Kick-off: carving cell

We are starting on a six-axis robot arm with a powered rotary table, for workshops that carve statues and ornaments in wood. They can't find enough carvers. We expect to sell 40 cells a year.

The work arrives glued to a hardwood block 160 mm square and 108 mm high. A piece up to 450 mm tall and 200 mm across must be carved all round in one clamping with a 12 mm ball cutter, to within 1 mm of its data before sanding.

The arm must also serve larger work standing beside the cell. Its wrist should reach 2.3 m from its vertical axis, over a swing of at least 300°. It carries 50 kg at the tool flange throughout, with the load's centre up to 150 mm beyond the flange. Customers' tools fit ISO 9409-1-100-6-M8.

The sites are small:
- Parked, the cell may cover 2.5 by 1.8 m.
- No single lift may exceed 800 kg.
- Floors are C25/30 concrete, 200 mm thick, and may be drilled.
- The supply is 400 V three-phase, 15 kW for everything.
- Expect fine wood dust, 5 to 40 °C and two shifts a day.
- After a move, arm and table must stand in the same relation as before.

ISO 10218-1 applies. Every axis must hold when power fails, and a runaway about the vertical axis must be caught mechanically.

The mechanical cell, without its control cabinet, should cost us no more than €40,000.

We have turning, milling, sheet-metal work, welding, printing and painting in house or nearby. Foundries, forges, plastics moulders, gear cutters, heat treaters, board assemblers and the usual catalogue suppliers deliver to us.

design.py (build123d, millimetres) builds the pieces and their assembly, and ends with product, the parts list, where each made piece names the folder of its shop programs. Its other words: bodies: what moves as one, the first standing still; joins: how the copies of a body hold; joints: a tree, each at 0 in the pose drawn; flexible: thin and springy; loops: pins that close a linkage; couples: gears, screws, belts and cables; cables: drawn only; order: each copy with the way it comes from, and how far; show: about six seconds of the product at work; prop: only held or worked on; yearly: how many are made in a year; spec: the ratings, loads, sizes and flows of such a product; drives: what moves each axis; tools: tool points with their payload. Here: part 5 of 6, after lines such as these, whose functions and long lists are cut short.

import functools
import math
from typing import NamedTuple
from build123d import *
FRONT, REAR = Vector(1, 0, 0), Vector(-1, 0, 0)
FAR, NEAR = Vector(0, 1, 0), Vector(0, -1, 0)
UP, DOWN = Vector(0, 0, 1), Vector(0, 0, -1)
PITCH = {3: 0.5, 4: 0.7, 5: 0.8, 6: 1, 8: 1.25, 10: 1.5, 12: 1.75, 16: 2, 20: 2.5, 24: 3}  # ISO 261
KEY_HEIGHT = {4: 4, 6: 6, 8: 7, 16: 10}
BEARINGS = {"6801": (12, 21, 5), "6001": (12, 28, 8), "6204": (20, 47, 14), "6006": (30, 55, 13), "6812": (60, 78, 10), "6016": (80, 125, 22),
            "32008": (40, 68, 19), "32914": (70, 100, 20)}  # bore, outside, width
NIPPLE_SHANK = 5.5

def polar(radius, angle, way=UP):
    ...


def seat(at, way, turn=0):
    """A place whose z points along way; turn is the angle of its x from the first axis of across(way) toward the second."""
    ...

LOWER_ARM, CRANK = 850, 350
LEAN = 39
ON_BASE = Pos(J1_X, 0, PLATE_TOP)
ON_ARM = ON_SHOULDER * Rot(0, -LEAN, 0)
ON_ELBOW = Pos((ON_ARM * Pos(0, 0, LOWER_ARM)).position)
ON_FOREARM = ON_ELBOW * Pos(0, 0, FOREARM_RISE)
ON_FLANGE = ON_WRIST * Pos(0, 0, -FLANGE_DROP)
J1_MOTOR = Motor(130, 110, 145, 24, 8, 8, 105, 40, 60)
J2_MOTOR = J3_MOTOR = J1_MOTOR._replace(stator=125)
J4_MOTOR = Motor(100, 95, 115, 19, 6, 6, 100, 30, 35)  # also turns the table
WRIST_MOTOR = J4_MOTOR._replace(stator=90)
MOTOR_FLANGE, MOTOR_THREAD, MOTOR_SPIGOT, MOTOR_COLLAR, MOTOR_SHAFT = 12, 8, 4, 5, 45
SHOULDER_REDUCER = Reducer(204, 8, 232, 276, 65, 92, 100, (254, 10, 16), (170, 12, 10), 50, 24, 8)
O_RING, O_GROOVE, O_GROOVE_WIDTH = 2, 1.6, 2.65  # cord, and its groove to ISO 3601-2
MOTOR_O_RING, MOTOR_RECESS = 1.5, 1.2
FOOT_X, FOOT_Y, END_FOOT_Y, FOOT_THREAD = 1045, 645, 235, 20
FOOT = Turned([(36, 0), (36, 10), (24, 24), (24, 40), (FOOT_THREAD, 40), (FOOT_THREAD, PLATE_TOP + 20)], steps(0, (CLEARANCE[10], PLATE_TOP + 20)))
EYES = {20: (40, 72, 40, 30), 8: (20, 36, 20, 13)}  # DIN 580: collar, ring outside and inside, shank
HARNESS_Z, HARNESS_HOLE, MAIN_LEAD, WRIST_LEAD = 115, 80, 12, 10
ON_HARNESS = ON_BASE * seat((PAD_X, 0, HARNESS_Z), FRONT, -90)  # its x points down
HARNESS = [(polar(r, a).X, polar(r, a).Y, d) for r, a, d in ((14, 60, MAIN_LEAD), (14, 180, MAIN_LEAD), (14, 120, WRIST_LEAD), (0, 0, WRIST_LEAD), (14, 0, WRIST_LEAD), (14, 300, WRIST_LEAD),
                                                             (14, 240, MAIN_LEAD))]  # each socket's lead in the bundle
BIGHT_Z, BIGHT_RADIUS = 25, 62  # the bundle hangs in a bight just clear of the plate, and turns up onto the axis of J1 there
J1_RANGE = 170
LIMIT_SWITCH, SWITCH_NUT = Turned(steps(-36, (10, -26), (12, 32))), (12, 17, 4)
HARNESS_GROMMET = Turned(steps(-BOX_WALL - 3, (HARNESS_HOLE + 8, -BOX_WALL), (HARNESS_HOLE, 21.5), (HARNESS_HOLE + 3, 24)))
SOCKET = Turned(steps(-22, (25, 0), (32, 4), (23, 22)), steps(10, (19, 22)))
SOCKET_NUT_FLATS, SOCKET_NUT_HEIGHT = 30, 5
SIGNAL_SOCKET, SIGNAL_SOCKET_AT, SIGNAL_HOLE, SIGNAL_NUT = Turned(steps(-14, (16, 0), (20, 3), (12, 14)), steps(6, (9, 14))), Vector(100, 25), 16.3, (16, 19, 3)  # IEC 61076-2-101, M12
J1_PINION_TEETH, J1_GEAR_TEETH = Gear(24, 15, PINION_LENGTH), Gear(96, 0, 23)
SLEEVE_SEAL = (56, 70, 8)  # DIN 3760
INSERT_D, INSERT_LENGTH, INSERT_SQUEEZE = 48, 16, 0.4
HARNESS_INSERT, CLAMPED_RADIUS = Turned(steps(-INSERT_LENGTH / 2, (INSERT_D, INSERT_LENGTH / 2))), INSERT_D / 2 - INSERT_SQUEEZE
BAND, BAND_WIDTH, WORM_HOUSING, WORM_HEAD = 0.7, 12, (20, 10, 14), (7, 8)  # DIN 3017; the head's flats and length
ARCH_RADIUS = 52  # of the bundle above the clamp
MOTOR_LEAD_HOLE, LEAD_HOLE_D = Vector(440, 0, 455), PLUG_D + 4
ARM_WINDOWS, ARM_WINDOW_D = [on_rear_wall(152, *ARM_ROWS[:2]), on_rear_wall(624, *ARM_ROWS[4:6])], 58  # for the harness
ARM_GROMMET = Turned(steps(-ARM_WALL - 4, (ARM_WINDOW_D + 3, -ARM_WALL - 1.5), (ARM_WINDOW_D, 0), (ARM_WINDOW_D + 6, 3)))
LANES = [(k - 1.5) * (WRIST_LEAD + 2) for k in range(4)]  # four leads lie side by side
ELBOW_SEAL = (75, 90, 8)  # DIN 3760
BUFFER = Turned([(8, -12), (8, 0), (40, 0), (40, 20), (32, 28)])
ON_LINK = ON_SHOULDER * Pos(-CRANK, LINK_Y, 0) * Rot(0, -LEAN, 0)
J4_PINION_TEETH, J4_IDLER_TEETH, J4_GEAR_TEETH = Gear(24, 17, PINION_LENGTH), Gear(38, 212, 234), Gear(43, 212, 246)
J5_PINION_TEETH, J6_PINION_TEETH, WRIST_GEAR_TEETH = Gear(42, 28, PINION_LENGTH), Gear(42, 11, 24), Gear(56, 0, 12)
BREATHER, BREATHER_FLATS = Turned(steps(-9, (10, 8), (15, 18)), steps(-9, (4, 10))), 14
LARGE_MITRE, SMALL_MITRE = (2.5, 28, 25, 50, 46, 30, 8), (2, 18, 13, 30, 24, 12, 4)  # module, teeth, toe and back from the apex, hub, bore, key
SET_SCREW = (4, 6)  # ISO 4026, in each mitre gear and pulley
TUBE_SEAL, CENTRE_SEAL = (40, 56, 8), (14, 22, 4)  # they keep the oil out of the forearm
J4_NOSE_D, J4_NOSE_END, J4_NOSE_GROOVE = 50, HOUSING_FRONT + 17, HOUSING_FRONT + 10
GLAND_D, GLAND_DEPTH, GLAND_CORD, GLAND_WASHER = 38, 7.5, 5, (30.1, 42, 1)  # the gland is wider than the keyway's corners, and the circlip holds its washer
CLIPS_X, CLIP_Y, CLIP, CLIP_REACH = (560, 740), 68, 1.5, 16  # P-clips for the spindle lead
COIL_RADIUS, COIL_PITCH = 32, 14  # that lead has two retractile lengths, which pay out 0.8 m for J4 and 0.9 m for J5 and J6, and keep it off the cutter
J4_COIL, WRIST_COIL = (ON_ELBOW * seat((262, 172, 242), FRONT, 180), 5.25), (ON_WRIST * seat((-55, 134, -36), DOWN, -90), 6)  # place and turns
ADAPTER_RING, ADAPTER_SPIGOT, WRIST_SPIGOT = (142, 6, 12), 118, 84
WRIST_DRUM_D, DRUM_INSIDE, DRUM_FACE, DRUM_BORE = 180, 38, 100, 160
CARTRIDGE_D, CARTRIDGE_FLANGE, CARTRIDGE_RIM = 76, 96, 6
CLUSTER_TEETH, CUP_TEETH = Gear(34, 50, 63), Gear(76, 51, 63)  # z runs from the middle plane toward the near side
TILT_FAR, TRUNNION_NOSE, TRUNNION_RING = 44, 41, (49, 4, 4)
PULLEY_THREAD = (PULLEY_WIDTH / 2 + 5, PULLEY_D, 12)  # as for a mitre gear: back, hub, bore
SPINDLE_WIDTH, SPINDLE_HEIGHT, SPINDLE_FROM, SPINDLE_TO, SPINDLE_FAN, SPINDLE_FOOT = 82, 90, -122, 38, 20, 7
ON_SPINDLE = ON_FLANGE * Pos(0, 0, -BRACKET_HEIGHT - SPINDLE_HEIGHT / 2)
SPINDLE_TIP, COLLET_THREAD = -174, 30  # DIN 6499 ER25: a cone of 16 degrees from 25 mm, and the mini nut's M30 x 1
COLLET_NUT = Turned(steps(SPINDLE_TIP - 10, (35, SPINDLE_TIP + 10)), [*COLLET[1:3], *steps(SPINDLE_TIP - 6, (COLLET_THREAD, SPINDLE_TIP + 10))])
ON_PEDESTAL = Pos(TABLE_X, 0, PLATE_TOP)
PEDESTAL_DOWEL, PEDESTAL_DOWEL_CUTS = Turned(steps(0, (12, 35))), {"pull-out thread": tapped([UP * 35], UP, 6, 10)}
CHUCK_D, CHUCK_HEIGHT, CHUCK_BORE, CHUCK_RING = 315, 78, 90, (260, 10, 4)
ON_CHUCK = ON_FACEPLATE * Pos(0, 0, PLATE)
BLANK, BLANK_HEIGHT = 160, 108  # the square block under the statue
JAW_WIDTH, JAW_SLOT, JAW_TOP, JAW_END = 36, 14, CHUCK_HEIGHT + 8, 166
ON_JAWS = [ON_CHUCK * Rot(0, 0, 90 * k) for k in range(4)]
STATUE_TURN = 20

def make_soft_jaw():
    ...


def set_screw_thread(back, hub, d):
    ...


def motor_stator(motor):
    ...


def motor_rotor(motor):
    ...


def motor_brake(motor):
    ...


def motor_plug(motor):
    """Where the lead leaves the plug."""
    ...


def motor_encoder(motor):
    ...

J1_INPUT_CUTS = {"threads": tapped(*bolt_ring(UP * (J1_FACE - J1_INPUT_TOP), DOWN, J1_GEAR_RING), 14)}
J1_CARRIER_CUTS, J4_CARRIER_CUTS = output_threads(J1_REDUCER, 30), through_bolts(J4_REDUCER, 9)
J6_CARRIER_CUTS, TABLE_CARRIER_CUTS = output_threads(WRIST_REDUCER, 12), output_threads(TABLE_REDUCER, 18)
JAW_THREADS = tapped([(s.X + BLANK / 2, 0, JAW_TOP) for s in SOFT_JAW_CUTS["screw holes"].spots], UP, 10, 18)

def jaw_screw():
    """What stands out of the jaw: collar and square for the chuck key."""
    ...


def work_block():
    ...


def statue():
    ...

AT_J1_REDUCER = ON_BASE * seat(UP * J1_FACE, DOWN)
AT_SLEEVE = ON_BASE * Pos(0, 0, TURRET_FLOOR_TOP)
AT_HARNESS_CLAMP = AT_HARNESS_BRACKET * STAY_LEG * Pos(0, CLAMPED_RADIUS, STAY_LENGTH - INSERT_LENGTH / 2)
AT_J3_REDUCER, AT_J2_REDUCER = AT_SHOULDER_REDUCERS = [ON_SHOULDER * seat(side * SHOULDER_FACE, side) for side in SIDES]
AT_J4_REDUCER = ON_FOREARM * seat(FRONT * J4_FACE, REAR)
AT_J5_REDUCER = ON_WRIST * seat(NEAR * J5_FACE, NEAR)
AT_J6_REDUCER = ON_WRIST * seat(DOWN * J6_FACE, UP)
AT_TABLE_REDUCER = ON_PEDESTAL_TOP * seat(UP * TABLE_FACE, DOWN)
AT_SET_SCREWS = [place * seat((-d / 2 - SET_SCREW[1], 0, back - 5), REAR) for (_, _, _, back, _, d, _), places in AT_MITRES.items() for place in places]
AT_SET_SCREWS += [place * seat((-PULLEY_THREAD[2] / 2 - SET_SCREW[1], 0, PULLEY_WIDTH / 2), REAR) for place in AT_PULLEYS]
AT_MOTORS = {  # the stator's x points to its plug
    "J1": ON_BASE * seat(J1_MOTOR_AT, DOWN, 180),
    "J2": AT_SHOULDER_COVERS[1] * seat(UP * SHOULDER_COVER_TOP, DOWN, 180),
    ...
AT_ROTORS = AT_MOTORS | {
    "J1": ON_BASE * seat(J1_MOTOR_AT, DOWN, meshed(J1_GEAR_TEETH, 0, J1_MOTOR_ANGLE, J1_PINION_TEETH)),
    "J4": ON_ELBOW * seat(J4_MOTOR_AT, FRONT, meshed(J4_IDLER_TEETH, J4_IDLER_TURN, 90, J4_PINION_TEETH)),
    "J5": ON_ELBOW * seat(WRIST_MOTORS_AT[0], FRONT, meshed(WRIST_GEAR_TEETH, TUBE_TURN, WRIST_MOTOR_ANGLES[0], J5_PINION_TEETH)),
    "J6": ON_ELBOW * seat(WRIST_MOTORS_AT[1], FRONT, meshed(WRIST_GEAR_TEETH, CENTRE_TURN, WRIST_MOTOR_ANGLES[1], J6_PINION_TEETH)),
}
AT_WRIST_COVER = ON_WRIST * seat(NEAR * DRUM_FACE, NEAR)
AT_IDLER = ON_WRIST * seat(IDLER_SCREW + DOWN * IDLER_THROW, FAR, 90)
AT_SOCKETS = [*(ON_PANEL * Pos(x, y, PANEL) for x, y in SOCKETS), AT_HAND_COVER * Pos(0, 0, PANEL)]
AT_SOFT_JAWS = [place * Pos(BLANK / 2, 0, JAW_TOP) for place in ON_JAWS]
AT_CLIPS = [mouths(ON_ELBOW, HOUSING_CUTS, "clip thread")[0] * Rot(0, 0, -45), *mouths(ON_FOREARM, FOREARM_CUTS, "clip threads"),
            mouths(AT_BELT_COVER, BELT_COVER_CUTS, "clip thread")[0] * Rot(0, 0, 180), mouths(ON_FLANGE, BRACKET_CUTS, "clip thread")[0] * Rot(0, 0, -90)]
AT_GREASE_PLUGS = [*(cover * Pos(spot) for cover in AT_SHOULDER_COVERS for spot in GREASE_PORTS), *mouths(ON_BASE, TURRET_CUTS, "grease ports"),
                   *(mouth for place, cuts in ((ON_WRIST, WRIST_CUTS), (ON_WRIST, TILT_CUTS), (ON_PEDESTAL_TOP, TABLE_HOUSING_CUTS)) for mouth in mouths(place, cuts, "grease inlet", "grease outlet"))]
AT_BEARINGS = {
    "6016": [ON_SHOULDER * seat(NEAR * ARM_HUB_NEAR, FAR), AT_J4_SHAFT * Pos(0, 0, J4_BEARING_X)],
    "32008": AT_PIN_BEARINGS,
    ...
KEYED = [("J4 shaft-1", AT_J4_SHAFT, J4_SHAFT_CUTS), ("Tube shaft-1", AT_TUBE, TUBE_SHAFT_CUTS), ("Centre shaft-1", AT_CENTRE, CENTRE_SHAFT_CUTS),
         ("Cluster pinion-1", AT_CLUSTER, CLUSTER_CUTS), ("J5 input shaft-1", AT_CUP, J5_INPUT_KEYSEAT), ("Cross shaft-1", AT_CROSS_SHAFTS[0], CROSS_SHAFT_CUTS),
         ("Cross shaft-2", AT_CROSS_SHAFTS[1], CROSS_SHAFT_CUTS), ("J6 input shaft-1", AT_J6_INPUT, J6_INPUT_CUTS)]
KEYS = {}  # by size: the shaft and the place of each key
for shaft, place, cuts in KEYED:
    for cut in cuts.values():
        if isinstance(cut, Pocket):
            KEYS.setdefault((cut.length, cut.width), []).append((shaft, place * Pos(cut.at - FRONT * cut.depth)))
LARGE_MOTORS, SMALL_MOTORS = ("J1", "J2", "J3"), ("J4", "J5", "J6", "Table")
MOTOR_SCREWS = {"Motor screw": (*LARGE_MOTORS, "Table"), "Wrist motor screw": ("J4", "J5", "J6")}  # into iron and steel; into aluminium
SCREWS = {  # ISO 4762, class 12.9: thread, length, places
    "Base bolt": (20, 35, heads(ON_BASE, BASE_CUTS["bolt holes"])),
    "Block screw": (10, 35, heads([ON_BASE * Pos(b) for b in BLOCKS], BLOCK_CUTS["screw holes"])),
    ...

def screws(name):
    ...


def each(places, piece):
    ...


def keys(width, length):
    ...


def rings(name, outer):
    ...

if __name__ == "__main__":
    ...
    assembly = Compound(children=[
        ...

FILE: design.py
        *each([place * seat((JAW_END, 0, CHUCK_HEIGHT - 12), FRONT) for place in ON_JAWS], jaw_screw()),  # Jaw screw
        *each(AT_SOFT_JAWS, make_soft_jaw()),  # Soft jaw
        ON_CHUCK * Pos(0, 0, CHUCK_HEIGHT) * work_block(),  # Work block-1
        ON_CHUCK * Pos(0, 0, CHUCK_HEIGHT + BLANK_HEIGHT) * Rot(0, 0, STATUE_TURN) * statue(),  # Statue-1
        AT_MOTORS["J1"] * motor_stator(J1_MOTOR),  # J1 motor stator-1
        AT_ROTORS["J1"] * motor_rotor(J1_MOTOR),  # J1 motor rotor-1
        AT_MOTORS["J1"] * motor_brake(J1_MOTOR),  # J1 motor brake-1
        AT_MOTORS["J1"] * motor_encoder(J1_MOTOR),  # J1 motor encoder-1
        AT_MOTORS["J2"] * motor_stator(J2_MOTOR),  # J2 motor stator-1
        AT_ROTORS["J2"] * motor_rotor(J2_MOTOR),  # J2 motor rotor-1
        AT_MOTORS["J2"] * motor_brake(J2_MOTOR),  # J2 motor brake-1
        AT_MOTORS["J2"] * motor_encoder(J2_MOTOR),  # J2 motor encoder-1
        AT_MOTORS["J3"] * motor_stator(J3_MOTOR),  # J3 motor stator-1
        AT_ROTORS["J3"] * motor_rotor(J3_MOTOR),  # J3 motor rotor-1
        AT_MOTORS["J3"] * motor_brake(J3_MOTOR),  # J3 motor brake-1
        AT_MOTORS["J3"] * motor_encoder(J3_MOTOR),  # J3 motor encoder-1
        AT_MOTORS["J4"] * motor_stator(J4_MOTOR),  # J4 motor stator-1
        AT_ROTORS["J4"] * motor_rotor(J4_MOTOR),  # J4 motor rotor-1
        AT_MOTORS["J4"] * motor_brake(J4_MOTOR),  # J4 motor brake-1
        AT_MOTORS["J4"] * motor_encoder(J4_MOTOR),  # J4 motor encoder-1
        AT_MOTORS["J5"] * motor_stator(WRIST_MOTOR),  # Wrist motor stator-1
        AT_MOTORS["J6"] * motor_stator(WRIST_MOTOR),  # Wrist motor stator-2
        AT_ROTORS["J5"] * motor_rotor(WRIST_MOTOR),  # Wrist motor rotor-1
        AT_ROTORS["J6"] * motor_rotor(WRIST_MOTOR),  # Wrist motor rotor-2
        AT_MOTORS["J5"] * motor_brake(WRIST_MOTOR),  # Wrist motor brake-1
        AT_MOTORS["J6"] * motor_brake(WRIST_MOTOR),  # Wrist motor brake-2
        AT_MOTORS["J5"] * motor_encoder(WRIST_MOTOR),  # Wrist motor encoder-1
        AT_MOTORS["J6"] * motor_encoder(WRIST_MOTOR),  # Wrist motor encoder-2
        AT_MOTORS["Table"] * motor_stator(J4_MOTOR),  # Table motor stator-1
        AT_ROTORS["Table"] * motor_rotor(J4_MOTOR),  # Table motor rotor-1
        AT_MOTORS["Table"] * motor_brake(J4_MOTOR),  # Table motor brake-1
        AT_MOTORS["Table"] * motor_encoder(J4_MOTOR),  # Table motor encoder-1
        *rings("6016", outer=False),  # Inner ring 6016
        *rings("6016", outer=True),  # Outer ring 6016
        *rings("32008", outer=False),  # Inner ring 32008
        *rings("32008", outer=True),  # Outer ring 32008
        *rings("32914", outer=False),  # Inner ring 32914
        *rings("32914", outer=True),  # Outer ring 32914
        *rings("6006", outer=False),  # Inner ring 6006
        *rings("6006", outer=True),  # Outer ring 6006
        *rings("6801", outer=False),  # Inner ring 6801
        *rings("6801", outer=True),  # Outer ring 6801
        *rings("6001", outer=False),  # Inner ring 6001
        *rings("6001", outer=True),  # Outer ring 6001
        *rings("6812", outer=False),  # Inner ring 6812
        *rings("6812", outer=True),  # Outer ring 6812
        *rings("6204", outer=False),  # Inner ring 6204
        *rings("6204", outer=True),  # Outer ring 6204
        *keys(16, 28),  # Key 16x28
        *keys(8, 18),  # Key 8x18
        *keys(8, 14),  # Key 8x14
        *keys(4, 28),  # Key 4x28
        *keys(4, 16),  # Key 4x16
        *screws("Base bolt"),  # Base bolt
        *screws("Block screw"),  # Block screw
        *screws("Stop pin screw"),  # Stop pin screw
        *screws("Base cover screw"),  # Base cover screw
        *screws("Box screw"),  # Box screw
        *screws("Panel screw"),  # Panel screw
        *screws("Hatch screw"),  # Hatch screw
        *screws("Earth screw"),  # Earth screw
        *screws("Earth stud"),  # Earth stud
        *screws("Board screw"),  # Board screw
        *screws("J1 case bolt"),  # J1 case bolt
        *screws("J1 output bolt"),  # J1 output bolt
        *screws("Centre gear screw"),  # Centre gear screw
        *screws("Sleeve screw"),  # Sleeve screw
        *screws("J1 pinion screw"),  # J1 pinion screw
        *screws("Pinion screw"),  # Pinion screw
        *screws("Axle screw"),  # Axle screw
        *screws("Motor screw"),  # Motor screw
        *screws("Wrist motor screw"),  # Wrist motor screw
        *screws("Shoulder case bolt"),  # Shoulder case bolt
        *screws("Shoulder output bolt"),  # Shoulder output bolt
        *screws("Pin screw"),  # Pin screw
        *screws("Elbow cap screw"),  # Elbow cap screw
        *screws("Tail cap screw"),  # Tail cap screw
        *screws("J4 case screw"),  # J4 case screw
        *screws("Forearm screw"),  # Forearm screw
        *screws("Clip screw"),  # Clip screw
        *screws("Adapter screw"),  # Adapter screw
        *screws("Clamp ring screw"),  # Clamp ring screw
        *screws("Wrist screw"),  # Wrist screw
        *screws("Stub screw"),  # Stub screw
        *screws("Stub flange screw"),  # Stub flange screw
        *screws("Idler screw"),  # Idler screw
        *screws("J5 case screw"),  # J5 case screw
        *screws("J5 output screw"),  # J5 output screw
        *screws("Wrist cover screw"),  # Wrist cover screw
        *screws("Trunnion screw"),  # Trunnion screw
        *screws("Belt cover screw"),  # Belt cover screw
        *screws("J6 case screw"),  # J6 case screw
        *screws("Flange screw"),  # Flange screw
        *screws("Bracket screw"),  # Bracket screw
        *screws("Spindle screw"),  # Spindle screw
        *screws("Pedestal bolt"),  # Pedestal bolt
        *screws("Hand hole screw"),  # Hand hole screw
        *screws("Table housing bolt"),  # Table housing bolt
        *screws("Table case screw"),  # Table case screw
        *screws("Faceplate bolt"),  # Faceplate bolt
        *screws("Chuck bolt"),  # Chuck bolt
        *screws("Soft jaw screw"),  # Soft jaw screw
    ])


# ---------------------------------------------------------------- the product
ORANGE, BEIGE, GREY, BLACK = "#f4560f paint", "#dccbbd paint", "#9a918b paint", "#33343a paint"
S235, C45, CRMO, GEAR_STEEL = "mild steel S235", "steel C45", "alloy steel 42CrMo4", "case-hardening steel 16MnCr5"
DUCTILE, A356, AL6061 = "ductile iron", "aluminium A356", "aluminium 6061-T6"
MADE = [
    (S235, BEIGE, ["Floor plate", "Long rib", "Cross rib", "Eye block", "Pedestal foot"]),
    (S235, GREY, ["Pedestal column", "Pedestal top", "Faceplate", "Dust skirt", "Hand hole cover"]),
    (S235, ORANGE, ["Connector panel", "Cell hatch", "Base cover"]),
    (S235, "blackened steel", ["J1 stop pin", "Clamp ring"]),
    ("cast iron", ORANGE, ["Base"]),
    (DUCTILE, ORANGE, ["Turret", "Lower arm", "Crank", "Link", "Lever"]),
    (A356, ORANGE, ["Connector box", "Elbow housing", "Forearm", "Wrist body", "Tilting housing"]),
    (AL6061, ORANGE, ["Wrist adapter", "Wrist cover", "Belt cover", "Tail cap"]),
    (AL6061, "aluminium", ["Cartridge"]),
    (AL6061, "#eceff5 paint", ["Soft jaw"]),
    (C45, ORANGE, ["Shoulder cover", "Elbow cap"]),
    (C45, "blackened steel", ["Locating block", "Pin cap", "Table housing", "Cable sleeve"]),
    (C45, "zinc steel", ["Spindle bracket"]),
    (C45, "steel", ["Elbow sleeve", "Pin spacer", "Fork bush", "Trunnion"]),
    (CRMO, "blackened steel", ["J2 stop bar", "J2 stop pin"]),
    (CRMO, ORANGE, ["Link pin", "Stub axle"]),
    (CRMO, "steel", ["Elbow shaft", "Idler axle", "Tube shaft", "Centre shaft", "J5 input shaft", "J6 input shaft", "Cross shaft", "Tool flange"]),
    (GEAR_STEEL, "steel", ["J1 pinion", "J1 centre gear", "J4 pinion", "J5 pinion", "J6 pinion", "J4 idler", "J4 shaft", "J5 gear", "J6 gear", "Cluster pinion", "Cup gear"]),
    ("FR4", "green plastic", ["Backup board"]),
    (S235, "zinc steel", ["Harness bracket"]),
]


def bought(name, finish, grams, material="steel", threads=None):
    return {"bought": name, "finish": finish, "material": material, "grams": grams} | ({"threads": threads} if threads else {})


def thread(male, d, start, end, pitch=None):
    return [{"male": male, "d": d, "pitch": pitch or PITCH[d], "from": [0, 0, start], "to": [0, 0, end]}]

def threads_of(cuts):
    return [{"male": False, "d": h.thread, "pitch": PITCH[h.thread], "from": list(s), "to": list(s - h.way * h.full)} for h in cuts.values() if h.thread for s in h.spots]


def motor_pieces(name, motor, kilowatts, grams):
    unit = f"AC servo motor 400 V {kilowatts} kW 3000 rpm (4500 at most), {motor.square} flange, with 24 V brake, absolute encoder and thermistor ({name})"
    end = thread(False, motor.end_thread, MOTOR_SHAFT, MOTOR_SHAFT - 19)
    return {f"{name} motor stator": bought(unit, BLACK, 0.58 * grams), f"{name} motor rotor": bought(unit, "steel", 0.24 * grams, threads=end),
            f"{name} motor brake": bought(unit, BLACK, 0.14 * grams), f"{name} motor encoder": bought(unit, BLACK, 0.04 * grams, "aluminium")}


def reducer_pieces(name, unit, grams, cuts, finish="steel", input_cuts=None):
    return {f"{name} reducer case": bought(unit, finish, 0.36 * grams), f"{name} reducer carrier": bought(unit, finish, 0.6 * grams, threads=threads_of(cuts)),
            f"{name} reducer input": bought(unit, "steel", 0.04 * grams, threads=threads_of(input_cuts or {}))}


def copies(name, *numbers):
    return [f"{name}-{k}" for k in numbers]


def run(name, first, last):
    return copies(name, *range(first, last + 1))


def one(*names):
    return [f"{name}-1" for name in names]


def every(*names):
    return [copy for name in names for copy in run(name, 1, len(SCREWS[name][2]))]


def keys_on(shaft):
    return [f"Key {w}x{l}-{k + 1}" for (w, l), found in KEYS.items() for k, (on, _) in enumerate(found) if on == shaft]


def motor_part(axis, part):
    return {"J5": f"Wrist motor {part}-1", "J6": f"Wrist motor {part}-2"}.get(axis, f"{axis} motor {part}-1")


def motor_screw_run(axis):
    name, axes = next(entry for entry in MOTOR_SCREWS.items() if axis in entry[1])
    first = 4 * axes.index(axis) + 1
    return name, first, first + 3


def motor_seal(axis):
    return f"Large motor O-ring-{LARGE_MOTORS.index(axis) + 1}" if axis in LARGE_MOTORS else f"Small motor O-ring-{SMALL_MOTORS.index(axis) + 1}"


def motor_frame(*axes):
    return [copy for axis in axes for copy in [*(motor_part(axis, p) for p in ("stator", "brake", "encoder")), motor_seal(axis), *run(*motor_screw_run(axis))]]


def where(place, *point):
    return list((place * Pos(Vector(*point))).position)


def heading(place, way=UP):
    return Vector(where(place, way)) - place.position


def hinge(name, on, moves, place, axis, **more):
    return {"name": name, "type": "hinge", "on": on, "moves": moves, "at": list(place.position), "axis": list(axis), **more}


def put(names, way, travel):
    return {"put": [names] if isinstance(names, str) else names, "from": list(way), "travel": travel}


def led(names, *path):
    return {"put": [names] if isinstance(names, str) else names, "path": [list(move) for move in path]}


def aside(name, first, work):
    return {"group": name, "steps": [{"put": [first] if isinstance(first, str) else first}, *work]}


def built(name, first, work, way, travel):
    return [aside(name, first, work), put(f"@{name}", way, travel)]


def screwed(name, first=1, last=None, beyond=10):
    _, length, places = SCREWS[name]
    return put(run(name, first, last or len(places)), heading(places[first - 1]), length + beyond)


def bearing(name, number, way, travel=40):
    return put([f"Inner ring {name}-{number}", f"Outer ring {name}-{number}"], way, travel)


def shimmed(pivot, number, way, shim=None):
    return [put(f"{pivot} Nilos ring-{number}", way, 60), put(f"{pivot} shim-{shim or number}", way, 60)]


def screwed_in(name, places, *numbers):
    return [put(f"{name}-{k}", heading(places[k - 1]), 20) for k in numbers]


def plugged(*numbers):
    return screwed_in("Grease plug", AT_GREASE_PLUGS, *numbers)


def keyed(shaft, *which):
    place = next(p for name, p, _ in KEYED if name == shaft)
    return put([keys_on(shaft)[k] for k in which], heading(place, FRONT), 15)


def set_screw(number):
    return put(f"Set screw-{number}", heading(AT_SET_SCREWS[number - 1]), 25)


def reducer_unit(axis):
    return [f"{axis} reducer {part}-1" for part in ("case", "carrier", "input")]


def motor_unit(axis):
    return [motor_part(axis, part) for part in ("stator", "rotor", "brake", "encoder")]


def motor_fitted(axis, pinion=()):
    way = heading(AT_MOTORS[axis], DOWN)
    fitting = built(f"{axis} motor", motor_unit(axis), [put(name, -way, 50) for name in pinion], way, 90) if pinion else [put(motor_unit(axis), way, 60)]
    return [put(motor_seal(axis), way, 60), *fitting, screwed(*motor_screw_run(axis))]


def cross_shaft_unit(housing, k):
    shaft = f"Cross shaft-{k}"
    return built(housing.lower(), f"{housing}-1", [
        put(f"{housing} O-ring-1", NEAR, 30), bearing("6001", 2 * k + 1, NEAR), put(shaft, FAR, 70), bearing("6001", 2 * k + 2, FAR), put(f"Cross shaft shim-{2 * k - 1}", NEAR, 30),
        put(f"Cross shaft shim-{2 * k}", FAR, 30), keyed(shaft, 0, 1), put(f"Small mitre gear-{k + 1}", NEAR, 30), set_screw(k + 3)], FAR, 80)


BEARING_SEATS = {  # what each inner ring sits on, and each outer ring in
    "6016": [("Crank-1", "Lower arm-1"), ("J4 shaft-1", "Elbow housing-1")],
    "32008": [("Link pin-1", "Crank-1")] * 2 + [("Link pin-2", "Link-1")] * 2,
    "32914": [("Elbow shaft-1", "Lower arm-1"), ("Elbow sleeve-1", "Lower arm-1")],
    "6006": [("Tube shaft-1", "J4 shaft-1"), ("Tube shaft-1", "Wrist adapter-1")],
    "6801": [("Centre shaft-1", "Tube shaft-1")] + [("Stub axle-1", "Cluster pinion-1")] * 2,
    "6001": [("Centre shaft-1", "Elbow housing-1"), ("J5 input shaft-1", "Wrist cover-1")] + [("Cross shaft-1", "Cartridge-1")] * 2 + [("Cross shaft-2", "Trunnion-1")] * 2
    + [("Idler axle-1", "J4 idler-1")] * 2,
    "6812": [("Trunnion-1", "Wrist body-1")],
    "6204": [("J6 input shaft-1", "Tilting housing-1")],
}
RING_SEATS = [(f"{side} ring {name}-{k + 1}", on) for name, seats in BEARING_SEATS.items() for k, pair in enumerate(seats) for side, on in zip(("Inner", "Outer"), pair)]
SLIDING_RINGS = copies("Outer ring 6016", 1, 2) + one("Outer ring 6006", "Outer ring 6001") + copies("Inner ring 6801", 2, 3) + copies("Inner ring 6001", 7, 8)
BEARING_GRAMS = {"6801": 6, "6001": 22, "6204": 106, "6006": 116, "6812": 104, "6016": 850, "32008": 280, "32914": 490}
BEARING_PLAY = {name: ", clearance C3" for name in BEARINGS if name[0] == "6"} | {"6016": ", clearance C4"}

BODIES = {
    "frame": one("Floor plate", "Base"),
    "turret": one("Turret", "J1 reducer carrier", "J2 stop bar", "J2 stop pin", "Cable sleeve", "J2 reducer case", "J3 reducer case") + motor_frame("J1", "J2", "J3") + run("Lifting eye", 3, 6) + run("Grommet", 1, 2)
    + run("Shoulder cover", 1, 2) + run("Shoulder O-ring", 1, 2) + run("Grease plug", 1, 6) + run("Stop sleeve", 1, 4) + run("Sleeve bush", 1, 2) + ["Buffer-4"]
    + one("Harness bracket", "Harness insert", "Harness clip") + every("J1 output bolt", "Sleeve screw", "Shoulder case bolt"),
    "J1 centre gear": one("J1 reducer input", "J1 centre gear", "Sleeve seal") + every("Centre gear screw"),
    "J1 rotor": one("J1 motor rotor", "J1 pinion", "J1 pinion washer", "J1 pinion screw"),
    "lower arm": one("Lower arm", "J2 reducer carrier") + run("Shoulder output bolt", 11, 20) + run("Elbow seal", 1, 2) + ["Shoulder dowel-2", "Buffer-1"] + run("Arm grommet", 1, 2) + run("Grease nipple", 3, 4),
    "J2 rotor": one("J2 motor rotor", "J2 reducer input"),
    "crank": one("Crank", "J3 reducer carrier", "Shoulder dowel", "Grease nipple") + run("Shoulder output bolt", 1, 10) + ["Buffer-3"],
    "J3 rotor": one("J3 motor rotor", "J3 reducer input"),
    "link": one("Link", "Link pin", "Pin cap", "Pin screw", "Pin spacer") + run("Fork bush", 1, 2) + run("Pin Nilos ring", 1, 2) + ["Grease nipple-2"],
    "elbow housing": one("Elbow housing", "Lever", "Elbow shaft", "Gear room plug", "Breather", "Tail cap", "J4 reducer case", "Idler axle", "Axle washer") + motor_frame("J4", "J5", "J6") + run("Elbow cap", 1, 2) + run("Oil plug", 1, 2)
    + run("Elbow shim", 1, 2) + ["Link pin-2", "Pin cap-2", "Pin screw-2", "Pin spacer-2", "Buffer-2"] + run("Pin shim", 1, 2) + run("Pin Nilos ring", 3, 4) + run("Elbow Nilos ring", 1, 2)
    + ["Small circlip-2", "Elbow sleeve-1", "Cable clip-1", "Clip screw-1"] + every("Elbow cap screw", "Tail cap screw", "J4 case screw", "Axle screw"),
    "J4 shaft": one("J4 shaft", "J4 shaft O-ring", "Tube seal", "J4 reducer input"),
    "J4 idler": one("J4 idler"),
    "J4 rotor": one("J4 motor rotor", "J4 pinion", "Pinion washer", "Pinion screw"),
    "forearm": one("Forearm", "J4 reducer carrier", "Wrist adapter", "Adapter O-ring", "Wrist body", "Stub axle", "Stub washer", "J5 reducer case", "Wrist cover", "Wrist cover O-ring", "Cartridge", "Toothed belt", "Belt cover")
    + one("Cartridge O-ring", "Idler hub", "Clamp ring") + run("Cable clip", 2, 4) + run("Clip screw", 2, 4) + run("Grease plug", 7, 8)
    + every("Forearm screw", "Adapter screw", "Clamp ring screw", "Wrist screw", "Stub screw", "Stub flange screw", "Idler screw", "J5 case screw", "Wrist cover screw", "Belt cover screw"),
    "tube shaft": one("Tube shaft", "J5 gear", "J5 gear O-ring", "Gland washer", "Centre seal", "Tube circlip", "Large mitre gear", "Set screw") + run("Steady bush", 1, 2),
    "J5 rotor": one("Wrist motor rotor", "J5 pinion") + ["Pinion washer-2", "Pinion screw-2"],
    "cluster": ["Cluster pinion-1", "Large mitre gear-2", "Set screw-2"],
    "cup gear": one("Cup gear", "Cup gear key", "Key washer", "Input shaft shim", "J5 input shaft", "J5 reducer input"),
    "tilting housing": one("Tilting housing", "J5 reducer carrier", "Trunnion", "Trunnion O-ring", "J6 reducer case") + run("Grease plug", 9, 10) + every("J5 output screw", "Trunnion screw", "J6 case screw"),
    "centre shaft": one("Centre shaft", "J6 gear", "Small circlip", "Mitre shim", "Small mitre gear") + ["Set screw-3"],
    "J6 rotor": ["Wrist motor rotor-2", "J6 pinion-1", "Pinion washer-3", "Pinion screw-3"],
    "rear cross shaft": ["Cross shaft-1", "Pulley-1", "Small mitre gear-2", "Set screw-4", "Set screw-7"] + run("Cross shaft shim", 1, 2),
    "front cross shaft": ["Cross shaft-2", "Pulley-2", "Small mitre gear-3", "Set screw-5", "Set screw-8"] + run("Cross shaft shim", 3, 4),
    "idler": one("Idler roller"),
    "J6 input": one("J6 input shaft", "J6 reducer input") + ["Small mitre gear-4", "Set screw-6"],
    "flange": one("Tool flange", "J6 reducer carrier", "Tool dowel", "Spindle bracket", "Spindle stator", "Spindle end cap") + ["Cable clip-5", "Clip screw-5"] + every("Flange screw", "Bracket screw", "Spindle screw"),
    "spindle": one("Spindle rotor", "Collet", "Collet nut", "Cutter"),
    "table": one("Faceplate", "Table reducer carrier", "Dust skirt", "Chuck body", "Work block", "Statue") + run("Master jaw", 1, 4) + run("Jaw screw", 1, 4) + run("Soft jaw", 1, 4)
    + every("Faceplate bolt", "Chuck bolt", "Soft jaw screw"),
    "table rotor": one("Table motor rotor", "Table reducer input"),
}
for members in BODIES.values():  # keys and bearing rings move with their seats
    members += [key for shaft in members for key in keys_on(shaft)] + [name for name, on in RING_SEATS if on in members]

# Dowels (m6), lip seals, bought bushes and standoffs bring their own oversize, and are drawn at the size of their holes
# Keys and splines carry the torque of gears, pulleys and levers; the keyed hubs of the wrist also get retaining compound, so that reversals don't hammer the keys.
PRESSED = [
    *(pair for pair in RING_SEATS if pair[0] not in SLIDING_RINGS), *((bush, "Tube shaft-1") for bush in run("Steady bush", 1, 2)), ("Centre seal-1", "Tube shaft-1"),
    *((s, "Cell hatch-1") for s in run("Standoff", 1, 4)), *((d, "Floor plate-1") for d in run("Base dowel", 1, 2) + run("Pedestal dowel", 1, 2)), *((s, "Lower arm-1") for s in run("Elbow seal", 1, 2)),
    ("Sleeve seal-1", "J1 centre gear-1"), ("Shoulder dowel-1", "J3 reducer carrier-1"), ("Shoulder dowel-2", "J2 reducer carrier-1"), ("Tool dowel-1", "Tool flange-1"),
    *((bush, "Cable sleeve-1") for bush in run("Sleeve bush", 1, 2)), ("J1 stop sleeve-1", "J1 stop pin-1"), *zip(run("Stop sleeve", 1, 4), one("J2 stop pin") + one("J2 stop bar") * 3),
    *(pair for bush in run("Fork bush", 1, 2) for pair in ((bush, "Link-1"), ("Link pin-1", bush))),
    ("Link pin-2", "Lever-1"), ("Elbow shaft-1", "Elbow housing-1"), ("Elbow shaft-1", "Lever-1"), ("Elbow shaft-1", "Elbow sleeve-1"), ("Tube seal-1", "J4 shaft-1"), ("J4 shaft-1", "J4 reducer input-1"),
    ("Tube shaft-1", "J5 gear-1"), ("Centre shaft-1", "J6 gear-1"), ("Tube shaft-1", "Large mitre gear-1"), ("Cluster pinion-1", "Large mitre gear-2"), ("Stub axle-1", "Wrist body-1"),
    ("J5 input shaft-1", "Cup gear-1"), ("J5 input shaft-1", "J5 reducer input-1"), ("J6 input shaft-1", "J6 reducer input-1"), *zip(run("Cross shaft", 1, 2), run("Pulley", 1, 2)),
    *zip(["Centre shaft-1", *run("Cross shaft", 1, 2), "J6 input shaft-1"], run("Small mitre gear", 1, 4)),
]
WELDED = [*((name, "Floor plate-1") for name in run("Long rib", 1, 2) + run("Cross rib", 1, 4) + run("Eye block", 1, 2)),  # MAG fillets
          ("Pedestal column-1", "Pedestal foot-1"), ("Pedestal top-1", "Pedestal column-1"), ("Dust skirt-1", "Faceplate-1")]

RATIOS = {"J1": 43, "J2": 171, "J3": 171, "J4": 33, "J5": 27, "J6": 41, "Table": 151}  # of the reducers alone


def reduced(follows, axis):
    return {"follows": follows, "drive": axis, "ratio": -RATIOS[axis], "between": [f"{axis} reducer input-1", f"{axis} reducer carrier-1"], "unit": True}


def geared(follows, drive, ratio, *between):
    return {"follows": follows, "drive": drive, "ratio": ratio, "between": list(between)}


def drive(axis, rated, peak, speed, **more):
    return {"joint": axis, "by": [motor_part(axis, "stator"), motor_part(axis, "rotor")], "rated": rated, "peak": peak, "speed": speed, "brake": True, **more}


def via(body, place, point, way):
    return [body, where(place, point), list(heading(place, Vector(way).normalized()))]


def to_plug(body, axis, motor):
    return via(body, AT_MOTORS[axis], motor_plug(motor), REAR)


SOCKET_BACK = UP * SOCKET.outside[0][1]


def through_base(socket):
    """From a socket of the panel through grommet, bight, sleeve and clamp to the crest of its arch, at its own place in the bundle."""
    x, y, _ = HARNESS[socket]
    return [via("frame", AT_SOCKETS[socket], SOCKET_BACK, DOWN), *gripped("frame", ON_HARNESS, HARNESS_GROMMET, x, y, 1), via("frame", ON_BASE, (-BIGHT_RADIUS, y, BIGHT_Z - x), FRONT),
            via("frame", ON_BASE, (x, y, BIGHT_Z + BIGHT_RADIUS), UP), via("turret", AT_SLEEVE, (x, y, 0), UP), *gripped("turret", AT_HARNESS_CLAMP, HARNESS_INSERT, x, y, 1),
            via("turret", AT_HARNESS_CLAMP, (x, ARCH_RADIUS, INSERT_LENGTH / 2 + ARCH_RADIUS - y), FAR)]


def gripped(body, place, grommet, x, y, way):
    return [via(body, place, (x, y, z), UP * way) for _, z in (grommet.outside[0], grommet.outside[-1])[::way]]


def up_the_arm(lane):
    """Round the J1 motor, through an S in the turret that pays out as J2 leans forward, and up inside the lower arm."""
    y, (low, high) = LANES[lane], ARM_WINDOWS
    round_motor = [((5 + y, 146 + y / 2, 485), DOWN), ((65, 150, 425 + y), FRONT), ((190, 150, 425 + y), FRONT)]
    slack = [((405, 95 + y, 372), FRONT), ((442, 88 + y, 409), UP), ((405, 81 + y, 446), REAR), ((255, 52 + y, 446), REAR), ((220, 45 + y, 481), UP), ((255, 38 + y, 516), FRONT)]
    return [*(via("turret", ON_BASE, *point) for point in round_motor + slack), *gripped("lower arm", ON_ARM * low, ARM_GROMMET, y, 0, -1),
            via("lower arm", ON_ARM, (45, y, low.position.Z + 45), UP), via("lower arm", ON_ARM, (45, y, high.position.Z - 50), UP), *gripped("lower arm", ON_ARM * high, ARM_GROMMET, y, 0, 1),
            via("lower arm", ON_ARM, (-72, y, high.position.Z + 38), UP), via("lower arm", ON_ARM, (-80, y + 10, high.position.Z + 120), (-0.2, 0, 1))]


def clipped(body, number, way=FRONT):
    return via(body, AT_CLIPS[number - 1], (0, CLIP_REACH, WRIST_LEAD / 2 + CLIP + 0.5), way)


def coiled(body, place, turns):
    """A retractile length of the spindle's lead, at rest, wound about the z of place."""
    return [via(body, place, polar(COIL_RADIUS, -90 * k) + UP * (COIL_PITCH * k / 4), polar(2 * math.pi * COIL_RADIUS, -90 * (k + 1)) + UP * COIL_PITCH) for k in range(round(4 * turns) + 1)]


def lead(d, points):
    return {"d": d, "finish": "black rubber", "through": points}


product = {
    "name": "Six-axis carving robot with rotary table",
    "yearly": 40,
    "pieces": {
        **{name: {"folder": name.lower().replace(" ", "_"), "material": material, "finish": finish} for material, finish, names in MADE for name in names},
        **{name: {"bought": f"ISO4762 M{size}x{length}", "finish": ORANGE if name in ("Base bolt", "Shoulder case bolt", "Elbow cap screw", "Wrist cover screw", "Stub flange screw") else "blackened steel"}
           for name, (size, length, _) in SCREWS.items()},
        **{f"Key {w}x{l}": bought(f"parallel key DIN 6885 A {w}x{KEY_HEIGHT[w]}x{l}", "steel", round(w * KEY_HEIGHT[w] * l * 0.0072, 1)) for w, l in KEYS},
        **{f"{side} ring {name}": bought(f"{'tapered roller bearing' if name[0] == '3' else 'sealed ball bearing'} {name}, {'x'.join(map(str, BEARINGS[name]))}{BEARING_PLAY.get(name, '')}", "steel", grams / 2)
           for name, grams in BEARING_GRAMS.items() for side in ("Inner", "Outer")},
        **motor_pieces("J1", J1_MOTOR, 3, 11000), **motor_pieces("J2", J2_MOTOR, 5, 15800), **motor_pieces("J3", J3_MOTOR, 5, 15800),
        **motor_pieces("J4", J4_MOTOR, 1.5, 5400), **motor_pieces("Wrist", WRIST_MOTOR, 1, 4500), **motor_pieces("Table", J4_MOTOR, 1.5, 5400),
        **reducer_pieces("J1", "hollow two-stage cycloidal reducer 43:1, 1960 N m, sealed, with main bearings", 46000, J1_CARRIER_CUTS, input_cuts=J1_INPUT_CUTS),
        **reducer_pieces("J2", "two-stage cycloidal reducer 171:1, 2450 N m, sealed, with main bearings", 30000, {}),
        **reducer_pieces("J3", "two-stage cycloidal reducer 171:1, 2450 N m, sealed, with main bearings", 30000, {}),
        **reducer_pieces("J4", "hollow cycloidal reducer 33:1, 420 N m, sealed, with roller main bearings for 2000 N m of tilt, 4000 in a stop, input bored to order", 11500, {}, ORANGE),
        **reducer_pieces("J5", "cycloidal reducer 27:1, 245 N m, sealed, with main bearings", 3800, {}),
        **reducer_pieces("J6", "cycloidal reducer 41:1, 245 N m, sealed, with crossed roller bearing", 3800, J6_CARRIER_CUTS, ORANGE),
        **reducer_pieces("Table", "two-stage cycloidal reducer 151:1, 600 N m, sealed, with main bearings", 8900, TABLE_CARRIER_CUTS),
        **{f"Spindle {part}": bought("air-cooled square spindle motor 400 V 2.2 kW 18000 rpm, ER25 nose, with thermistor", *entry)
           for part, *entry in (("stator", "#ebe7e6 paint", 4300, "aluminium"), ("end cap", BLACK, 300, "PA6"), ("rotor", "blackened steel", 1600, "steel", thread(True, COLLET_THREAD, SPINDLE_TIP, SPINDLE_TIP + 14, 1)))},
        **{name: bought("four-jaw independent chuck 315 with two-piece jaws", finish, grams, threads=threads)
           for name, finish, grams, threads in (("Chuck body", "#a3937f paint", 30000, None), ("Master jaw", "steel", 900, threads_of({"jaw": JAW_THREADS})), ("Jaw screw", "blackened steel", 100, None))},
        "Cutter": bought("carbide-tipped ball-nose router bit 12 mm", "blackened steel", 50),
        "Collet": bought("spring collet DIN 6499 ER25, clamp range 11 to 12 mm", "steel", 60, "spring steel"),
        "Collet nut": bought("collet nut ER25 mini, M30 x 1", "blackened steel", 45, threads=thread(False, COLLET_THREAD, COLLET_NUT.inside[-1][1], COLLET_NUT.inside[-2][1], 1)),
        "Work block": bought("sacrificial hardwood block under the work, grain upright", "teak", 1800, "teak") | {"prop": True},
        "Statue": bought("limewood work, part carved", "#f4e4c8 paint", 5200, "pine") | {"prop": True},
        "Large mitre gear": bought("hardened mitre gear module 2.5, 28 teeth, 0.1 backlash a pair, bore 30 with keyway", "steel", 300, threads=threads_of(set_screw_thread(*LARGE_MITRE[3:6]))),
        "Small mitre gear": bought("hardened mitre gear module 2, 18 teeth, 0.1 backlash a pair, bore 12 with keyway", "steel", 60, threads=threads_of(set_screw_thread(*SMALL_MITRE[3:6]))),
        "Pulley": bought("plain steel pulley 36-5MGT-15, bore 12 with keyway", "steel", 335, threads=threads_of(set_screw_thread(*PULLEY_THREAD))),
        **{f"Idler {part}": bought("eccentric toothed belt tensioner 24-5MGT-15, flanged, on sealed needle bearings", "steel", grams) for part, grams in (("hub", 72), ("roller", 62))},
        "Toothed belt": bought("high-torque toothed belt GT3 400-5MGT-15", "black rubber", 25, "rubber CR"),
        "Levelling foot": bought("hollow levelling foot M20 x 100, for an M10 floor anchor", "blackened steel", 350, threads=thread(True, FOOT_THREAD, FOOT.outside[-1][1], FOOT.outside[-2][1])),
        "Foot nut": {"bought": "ISO4032 M20", "finish": "blackened steel"},
        "Lifting eye": bought("eye bolt DIN 580 M20", ORANGE, 450, threads=thread(True, 20, 0, -EYES[20][3])),
        "Pedestal eye": bought("eye bolt DIN 580 M8", "zinc steel", 60, threads=thread(True, 8, 0, -EYES[8][3])),
        "Pedestal screw": {"bought": "ISO10642 M12x35", "finish": BEIGE},
        "Pedestal dowel": bought("dowel ISO 8735 12x35, m6, with M6 pull-out thread", "steel", 29, threads=threads_of(PEDESTAL_DOWEL_CUTS)),
        "Base dowel": {"bought": "ISO2338 16x32"}, "Shoulder dowel": {"bought": "ISO2338 10x24"}, "Tool dowel": {"bought": "ISO2338 8x16"},
        "Stop sleeve": bought("polyurethane buffer sleeve 1 3/4 x 2 inch for a 1 1/4 inch pin, 90 Shore A", "black rubber", 46, "TPU"),
        "J1 stop sleeve": bought("polyurethane buffer sleeve 1 3/4 x 1 inch for a 1 1/4 inch pin, 90 Shore A", "black rubber", 23, "TPU"),
        "Sleeve bush": bought("flanged nylon cable bush for a 1 7/8 inch bore", "black plastic", 9, "PA6"),
        "Grease nipple": bought("grease nipple DIN 71412 A M6", "zinc steel", 3, threads=thread(True, 6, 0, -NIPPLE_SHANK)),
        "Set screw": {"bought": "ISO4026 M{}x{}".format(*SET_SCREW)},
        "Standoff": {"bought": "STANDOFF M3x10"},
        "Buffer": bought("polyurethane buffer 40 x 28 with M8 stud", "black rubber", 55, "TPU", thread(True, 8, 0, BUFFER.outside[0][1])),
        "Hybrid socket": bought("M23 hybrid bulkhead socket, 4 poles of 630 V 30 A and 8 for signals, keyed, M25 x 1.5", "zinc steel", 80, "brass", thread(True, 25, 0, SOCKET_BACK.Z, 1.5)),
        "Socket nut": bought("lock nut M25 x 1.5", "zinc steel", 12, "brass", thread(False, 25, 0, SOCKET_NUT_HEIGHT, 1.5)),
        "Signal socket": bought("M12 bulkhead socket, 8 poles, A-coded, 30 V 2 A, M16 x 1.5", "zinc steel", 25, "brass", thread(True, 16, 0, SIGNAL_SOCKET.outside[0][1], 1.5)),
        "Signal socket nut": bought("lock nut M16 x 1.5", "zinc steel", 3, "brass", thread(False, 16, 0, SIGNAL_NUT[2], 1.5)),
        "Limit switch": bought("inductive proximity switch M12 x 1, 24 V 10 mA, range 4 mm, with keyed plug", "zinc steel", 30, "brass", thread(True, 12, LIMIT_SWITCH.outside[-1][1], LIMIT_SWITCH.outside[-2][1], 1)),
        "Switch nut": bought("lock nut M12 x 1", "zinc steel", 4, "brass", thread(False, 12, 0, SWITCH_NUT[2], 1)),
        **{name: bought(f"split cable grommet with strain relief, for a {d} mm hole", "black rubber", grams, "rubber NBR")
           for name, d, grams in (("Grommet", LEAD_HOLE_D, 12), ("Arm grommet", ARM_WINDOW_D, 55), ("Harness grommet", HARNESS_HOLE, 185))},
        "Harness insert": bought(f"split multi-hole cable gland insert, {INSERT_D} mm, for 3 leads of {MAIN_LEAD} and 4 of {WRIST_LEAD} mm", "black rubber", 23, "rubber NBR"),
        "Harness clip": bought(f"worm-drive hose clip DIN 3017, 40 to 60 mm, band {BAND_WIDTH}", "zinc steel", 28),
        "Earth lug": bought("angled ring terminal M6, 6 mm2", "zinc steel", 4, "copper"), "Earth nut": {"bought": "ISO4032 M6"},
        "Cable clip": bought("P-clip DIN 3016, 10 mm", "zinc steel", 9),
        **{name: bought("screw plug DIN 906 M10 x 1", ORANGE, 4, threads=thread(True, 10, 0, -8, 1)) for name in ("Grease plug", "Oil plug")},
        "Gear room plug": bought("screw plug DIN 906 M24 x 1.5", ORANGE, 32, threads=thread(True, 24, 0, -12, 1.5)),
        "Breather": bought("gearbox breather M10 x 1 taper, with splash baffle, opens at 0.1 bar", "brass", 18, "brass", thread(True, 10, 0, BREATHER.outside[0][1], 1)),
        "J1 pinion washer": bought("shaft end washer 8.4 x 30 x 3", "steel", 15),
        **{name: bought("washer DIN 440 6.6 x 22 x 2", "steel", 5) for name in ("Pinion washer", "Axle washer")},
        "Stub washer": bought("washer 5.3 x 14.5 x 1.2", "steel", 1.4),
        "Pin shim": bought("pack of shim rings DIN 988 40 x 50, 1.7 thick", "steel", 9), "Elbow shim": bought("pack of shim rings 70 x 80, 1.7 thick", "steel", 16),
        "Cross shaft shim": bought("pack of shim rings DIN 988 12 x 18, 1 thick", "steel", 1), "Mitre shim": bought("pack of shim rings 12 x 15, 1 thick", "steel", 0.5),
        "Pin Nilos ring": bought("Nilos ring 32008 XAV", "zinc steel", 6), "Elbow Nilos ring": bought("Nilos ring 32914 AV", "zinc steel", 11),
        **{name: bought("lip seal DIN 3760 A {} x {} x {}".format(*sizes), "black rubber", grams, "rubber NBR")
           for name, sizes, grams in (("Sleeve seal", SLEEVE_SEAL, 17), ("Elbow seal", ELBOW_SEAL, 23), ("Tube seal", TUBE_SEAL, 14), ("Centre seal", CENTRE_SEAL, 1.5))},
        "Steady bush": bought("oil-filled sintered bronze bush 5/8 x 3/4 x 3/4 inch", "bronze", 11, "sintered bronze"),
        "Cup gear key": bought("parallel key DIN 6885 B 8x7, 11 long", "steel", 4.8),
        "Key washer": bought("washer 12 x 36 x 1", "steel", 7), "Input shaft shim": bought("shim ring DIN 988 12 x 18 x 1", "steel", 1),
        **{f"{size} motor O-ring": bought(f"O-ring {motor.pilot} x {MOTOR_O_RING} NBR", "black rubber", 0.7, "rubber NBR") for size, motor in (("Large", J1_MOTOR), ("Small", J4_MOTOR))},
        "Tube circlip": bought("circlip DIN 471 30 x 1.5", "blackened steel", 3.3, "spring steel") | {"flexible": True},
        "Small circlip": bought("circlip DIN 471 12 x 1", "blackened steel", 0.5, "spring steel") | {"flexible": True},
        **{name: bought(f"O-ring {d - 2 * O_GROOVE:.0f} x {O_RING} NBR", "black rubber", round(d / 80, 1), "rubber NBR")
           for name, d in (("Shoulder O-ring", SHOULDER_REDUCER.body), ("Adapter O-ring", WRIST_SPIGOT), ("Wrist cover O-ring", DRUM_BORE), ("Cartridge O-ring", CARTRIDGE_D), ("Trunnion O-ring", TRUNNION_NOSE),
                           ("J4 shaft O-ring", J4_NOSE_D))},
        "J5 gear O-ring": bought(f"O-ring 30 x {GLAND_CORD} NBR", "black rubber", 2.7, "rubber NBR"), "Gland washer": bought("shim ring DIN 988 30 x 42 x 1", "steel", 5.3),
    },
    "bodies": BODIES,
    "joins": [
        *([*pair, "press"] for pair in PRESSED), *([*pair, "weld"] for pair in WELDED), *([g, "Turret-1", "snap"] for g in run("Grommet", 1, 2)),
        *([g, "Lower arm-1", "snap"] for g in run("Arm grommet", 1, 2)), ["Harness grommet-1", "Base-1", "snap"],
        *(["Harness clip-1", held, "clamp"] for held in one("Harness bracket", "Harness insert")),
        ["Collet-1", "Cutter-1", "clamp"], ["Statue-1", "Work block-1", "glue"],
        *([pin, "Turret-1", "glue"] for pin in one("J2 stop bar", "J2 stop pin")),
        ["Work block-1", "Chuck body-1", "rests"],  # four jaws squeeze it, each set by its own screw inside the chuck; they are drawn shut and have no joints
    ],
    "joints": [
        hinge("J1", "frame", "turret", AT_J1_REDUCER, UP, range=[-J1_RANGE, J1_RANGE]),
        # J2 and J3 have their ranges only together: the controller keeps 24 to 153 degrees between crank and lower arm, and the arm off the table
        hinge("J2", "turret", "lower arm", AT_J2_REDUCER, FAR, range=[LEAN - 50, LEAN + 80], after={"J3": 17}),
        hinge("J3", "turret", "crank", AT_J3_REDUCER, FAR, range=[-25, 100], after={"J2": 73}),
        hinge("elbow", "lower arm", "elbow housing", ON_ELBOW, FAR),
        hinge("link", "crank", "link", ON_LINK, FAR),
        hinge("J4", "elbow housing", "forearm", AT_J4_REDUCER, FRONT, range=[-360, 360]),
        hinge("J5", "forearm", "tilting housing", AT_J5_REDUCER, FAR, range=[-215, 35]),
        hinge("J6", "tilting housing", "flange", AT_J6_REDUCER, UP, range=[-360, 360]),
        hinge("spindle", "flange", "spindle", ON_SPINDLE, FRONT),
        hinge("Table", "frame", "table", AT_TABLE_REDUCER, UP),
        hinge("J1 centre gear", "turret", "J1 centre gear", AT_J1_REDUCER, UP),
        hinge("J1 rotor", "turret", "J1 rotor", AT_MOTORS["J1"], UP),
        *(hinge(f"{axis} rotor", "turret", f"{axis} rotor", AT_MOTORS[axis], FAR) for axis in ("J2", "J3")),
        hinge("J4 shaft", "elbow housing", "J4 shaft", AT_J4_REDUCER, FRONT),
        hinge("J4 idler", "elbow housing", "J4 idler", AT_BEARINGS["6001"][6], FRONT),
        *(hinge(f"{axis} rotor", "elbow housing", f"{axis} rotor", AT_MOTORS[axis], FRONT) for axis in ("J4", "J5", "J6")),
        hinge("tube shaft", "forearm", "tube shaft", AT_BEARINGS["6006"][1], FRONT),
        hinge("cluster", "forearm", "cluster", AT_BEARINGS["6801"][2], FAR),
        hinge("cup gear", "forearm", "cup gear", AT_WRIST_COVER, FAR),
        hinge("centre shaft", "forearm", "centre shaft", AT_BEARINGS["6801"][0], FRONT),
        hinge("rear cross shaft", "forearm", "rear cross shaft", AT_BEARINGS["6001"][3], FAR),
        hinge("front cross shaft", "tilting housing", "front cross shaft", AT_BEARINGS["6001"][5], FAR),
        hinge("idler", "forearm", "idler", AT_IDLER, FAR),
        hinge("J6 input", "tilting housing", "J6 input", AT_BEARINGS["6204"][0], UP),
        hinge("table rotor", "frame", "table rotor", AT_MOTORS["Table"], UP),
    ],
    "loops": [{"between": ["link", "elbow housing"], "at": where(ON_LINK, 0, 0, LOWER_ARM), "axis": list(FAR)}],
    # The wrist is driven through its own joints, so the J5 train also turns with J4, and the J6 train with J4 and J5; each follows its own axis only
    "couples": [
        reduced("J1 centre gear", "J1"), geared("J1 rotor", "J1 centre gear", -J1_GEAR_TEETH.teeth / J1_PINION_TEETH.teeth, "J1 pinion-1", "J1 centre gear-1"),
        reduced("J2 rotor", "J2"), reduced("J3 rotor", "J3"), reduced("table rotor", "Table"),
        reduced("J4 shaft", "J4"), geared("J4 idler", "J4 shaft", -J4_GEAR_TEETH.teeth / J4_IDLER_TEETH.teeth, "J4 idler-1", "J4 shaft-1"),
        geared("J4 rotor", "J4 idler", -J4_IDLER_TEETH.teeth / J4_PINION_TEETH.teeth, "J4 pinion-1", "J4 idler-1"),
        reduced("cup gear", "J5"), geared("cluster", "cup gear", -CUP_TEETH.teeth / CLUSTER_TEETH.teeth, "Cluster pinion-1", "Cup gear-1"),
        geared("tube shaft", "cluster", -1, "Large mitre gear-1", "Large mitre gear-2"),
        geared("J5 rotor", "tube shaft", -WRIST_GEAR_TEETH.teeth / J5_PINION_TEETH.teeth, "J5 pinion-1", "J5 gear-1"),
        reduced("J6 input", "J6"), geared("front cross shaft", "J6 input", 1, "Small mitre gear-3", "Small mitre gear-4"),
        {"follows": "rear cross shaft", "drive": "front cross shaft", "between": ["Pulley-1", "Pulley-2"], "belt": "Toothed belt-1"},
        {"follows": "idler", "drive": "front cross shaft", "between": ["Idler roller-1", "Pulley-2"], "belt": "Toothed belt-1"},
        geared("centre shaft", "rear cross shaft", 1, "Small mitre gear-1", "Small mitre gear-2"),
        geared("J6 rotor", "centre shaft", -WRIST_GEAR_TEETH.teeth / J6_PINION_TEETH.teeth, "J6 pinion-1", "J6 gear-1"),
    ],

    "drives": [  # motor torque x ratio x 0.7 to 0.85; in all 172, 171, 171, 59.1, 80.5, 54.7 and 151 to 1. The J3 motor runs up to 3930 rpm, at twice its rated current at most
        drive("J1", 1300, 3900, 104), drive("J2", 2300, 6100, 104), drive("J3", 2300, 4600, 138), drive("J4", 200, 650, 300),
        drive("J5", 200, 600, 223) | {"with": "J4"}, drive("Table", 500, 1500, 60),
        drive("J6", 130, 400, 329) | {"with": "J5"},  # and with J4
        {"joint": "spindle", "by": one("Spindle stator", "Spindle rotor"), "rated": 1.15, "peak": 1.7, "speed": 108000, "brake": False},
    ],
    "tools": [{"on": "Tool flange-1", "at": list(ON_FLANGE.position), "payload_kg": 50}],
    # The cabinet is left out. It takes 400 V three-phase, 15 kVA, behind a 32 A breaker; each drive trips on its motor's current and thermistor.
    # Its two-channel stop circuit, which the gate of the fence round the cell opens too, cuts all drives and drops all brakes.
    # Earth comes to the stud on the panel, and goes on to the base and the sockets; the lugs lie on bare metal.
    # Rails: 560 V DC link from the cabinet's rectifier, 27 A; 24 V from its supply, 6 A, for the brakes; 5 V from each drive, 0.2 A, for its encoder;
    # 3.6 V from the cell on the backup board, 0.3 mA, which keeps the turn counts of the arm's encoders; the table's has a cell of its own at its drive.
    # One hybrid lead for each motor takes 12 contacts: three phases and earth, and the pairs of brake, two-wire encoder, thermistor and backup.
    # A socket's 30 A is its steady rating; the peaks last under a second.
    # The seven leads through J1 are PUR robot cable, rated for a torsion of 360 degrees a metre each way. They lie greased and untied over 0.75 m between the base's grommet
    # and the turret's clamp, 230 degrees a metre at most; beyond the clamp J1 doesn't move them.
    #   socket 1: J2 drive, 11 A, 33 A peak, 2.5 mm2      socket 2: J1 drive, 7 A, 21 A peak, 2.5 mm2      socket 7: J3 drive, 11 A, 22 A peak, 2.5 mm2
    #   socket 3: J5 drive, 2.4 A, 7 A peak, 1 mm2        socket 4: J6 drive, 2.4 A, 7 A peak, 1 mm2       socket 5: J4 drive, 3.5 A, 11 A peak, 1 mm2
    #   socket 6: spindle inverter, 5 A, and thermistor, 1.5 mm2; the spindle's fan is on its shaft        socket 8, on the pedestal: table drive, 3.5 A, 1 mm2
    # The two J1 limit switches take 24 V, 10 mA each, and reach the safety board by six poles of the signal socket.
    "cables": [
        lead(MAIN_LEAD, [*through_base(0), *(via("turret", ON_BASE, *point) for point in (((7, 126, 512), DOWN), ((62, 152, 382), (1, 0.4, 0)), ((235, 168, 400), (1, 0, 0.2)))),
                         via("turret", ON_BASE, (380, 125, 445), FRONT), via("turret", ON_BASE, MOTOR_LEAD_HOLE + FAR * 180, FAR), via("turret", ON_BASE, MOTOR_LEAD_HOLE + FAR * 205, FAR), to_plug("turret", "J2", J2_MOTOR)]),
        lead(MAIN_LEAD, [*through_base(1), *(via("turret", ON_BASE, *point) for point in (((-65, 148, 520), (-1, 0, -0.4)), ((-110, 103, 502), (0, -1, -0.1)), ((-66, 60, 502), FRONT))),
                         to_plug("turret", "J1", J1_MOTOR)]),
        lead(MAIN_LEAD, [*through_base(6), *(via("turret", ON_BASE, *point) for point in (((-32, 154, 470), DOWN), ((-55, 85, 395), (-0.3, -1, 0)), ((-60, -60, 395), (0.3, -1, 0)))),
                         via("turret", ON_BASE, (100, -165, 420), FRONT), via("turret", ON_BASE, (395, -143, 452), FRONT),
                         via("turret", ON_BASE, MOTOR_LEAD_HOLE + NEAR * 186, NEAR), via("turret", ON_BASE, MOTOR_LEAD_HOLE + NEAR * 205, NEAR), to_plug("turret", "J3", J3_MOTOR)]),
        lead(WRIST_LEAD, [*through_base(2), *up_the_arm(0), via("elbow housing", ON_ELBOW, (-95, -35, 60), (0.2, -0.4, 1)), to_plug("elbow housing", "J5", WRIST_MOTOR)]),
        lead(WRIST_LEAD, [*through_base(3), *up_the_arm(1), via("elbow housing", ON_ELBOW, (-95, 25, 55), (0.2, 0.4, 1)), to_plug("elbow housing", "J6", WRIST_MOTOR)]),
        lead(WRIST_LEAD, [*through_base(4), *up_the_arm(2), via("elbow housing", ON_ELBOW, (-105, 25, 90), UP), via("elbow housing", ON_ELBOW, (-80, 30, 280), (0.2, 0.3, 1)),
                          via("elbow housing", ON_ELBOW, (5, 110, 343), FRONT), to_plug("elbow housing", "J4", J4_MOTOR)]),
        lead(WRIST_LEAD, [*through_base(5), *up_the_arm(3), via("elbow housing", ON_ELBOW, (-80, 55, 60), (0.6, 0.4, 1)), via("elbow housing", ON_ELBOW, (60, 105, 120), FRONT),
                          via("elbow housing", ON_ELBOW, (165, 142, 135), (1, 0.1, 0.7)), clipped("elbow housing", 1), *coiled("elbow housing", *J4_COIL),
                          via("elbow housing", ON_ELBOW, (400, 205, 245), (1, -0.3, -0.5)), clipped("forearm", 2), clipped("forearm", 3), via("forearm", ON_FOREARM, (840, 92, -18), FRONT),
                          clipped("forearm", 4, REAR), *coiled("forearm", *WRIST_COIL), clipped("flange", 5, REAR), via("flange", ON_SPINDLE, (42, 64, -28), (0.1, -0.2, -1)),
                          via("flange", ON_SPINDLE, (SPINDLE_TO + SPINDLE_FAN / 2, 13, -SPINDLE_HEIGHT / 2 - 11), NEAR)]),
        lead(WRIST_LEAD, [via("frame", AT_SOCKETS[-1], SOCKET_BACK, DOWN), via("frame", ON_PEDESTAL, (-70, 10, 90), (0, -1, -0.4)), via("frame", ON_PEDESTAL, (30, -90, 70), FRONT),  # with slack to lay the cover down
                          via("frame", ON_PEDESTAL, (125, -25, 185), (0.1, 0.4, 1)), to_plug("frame", "Table", J4_MOTOR)]),
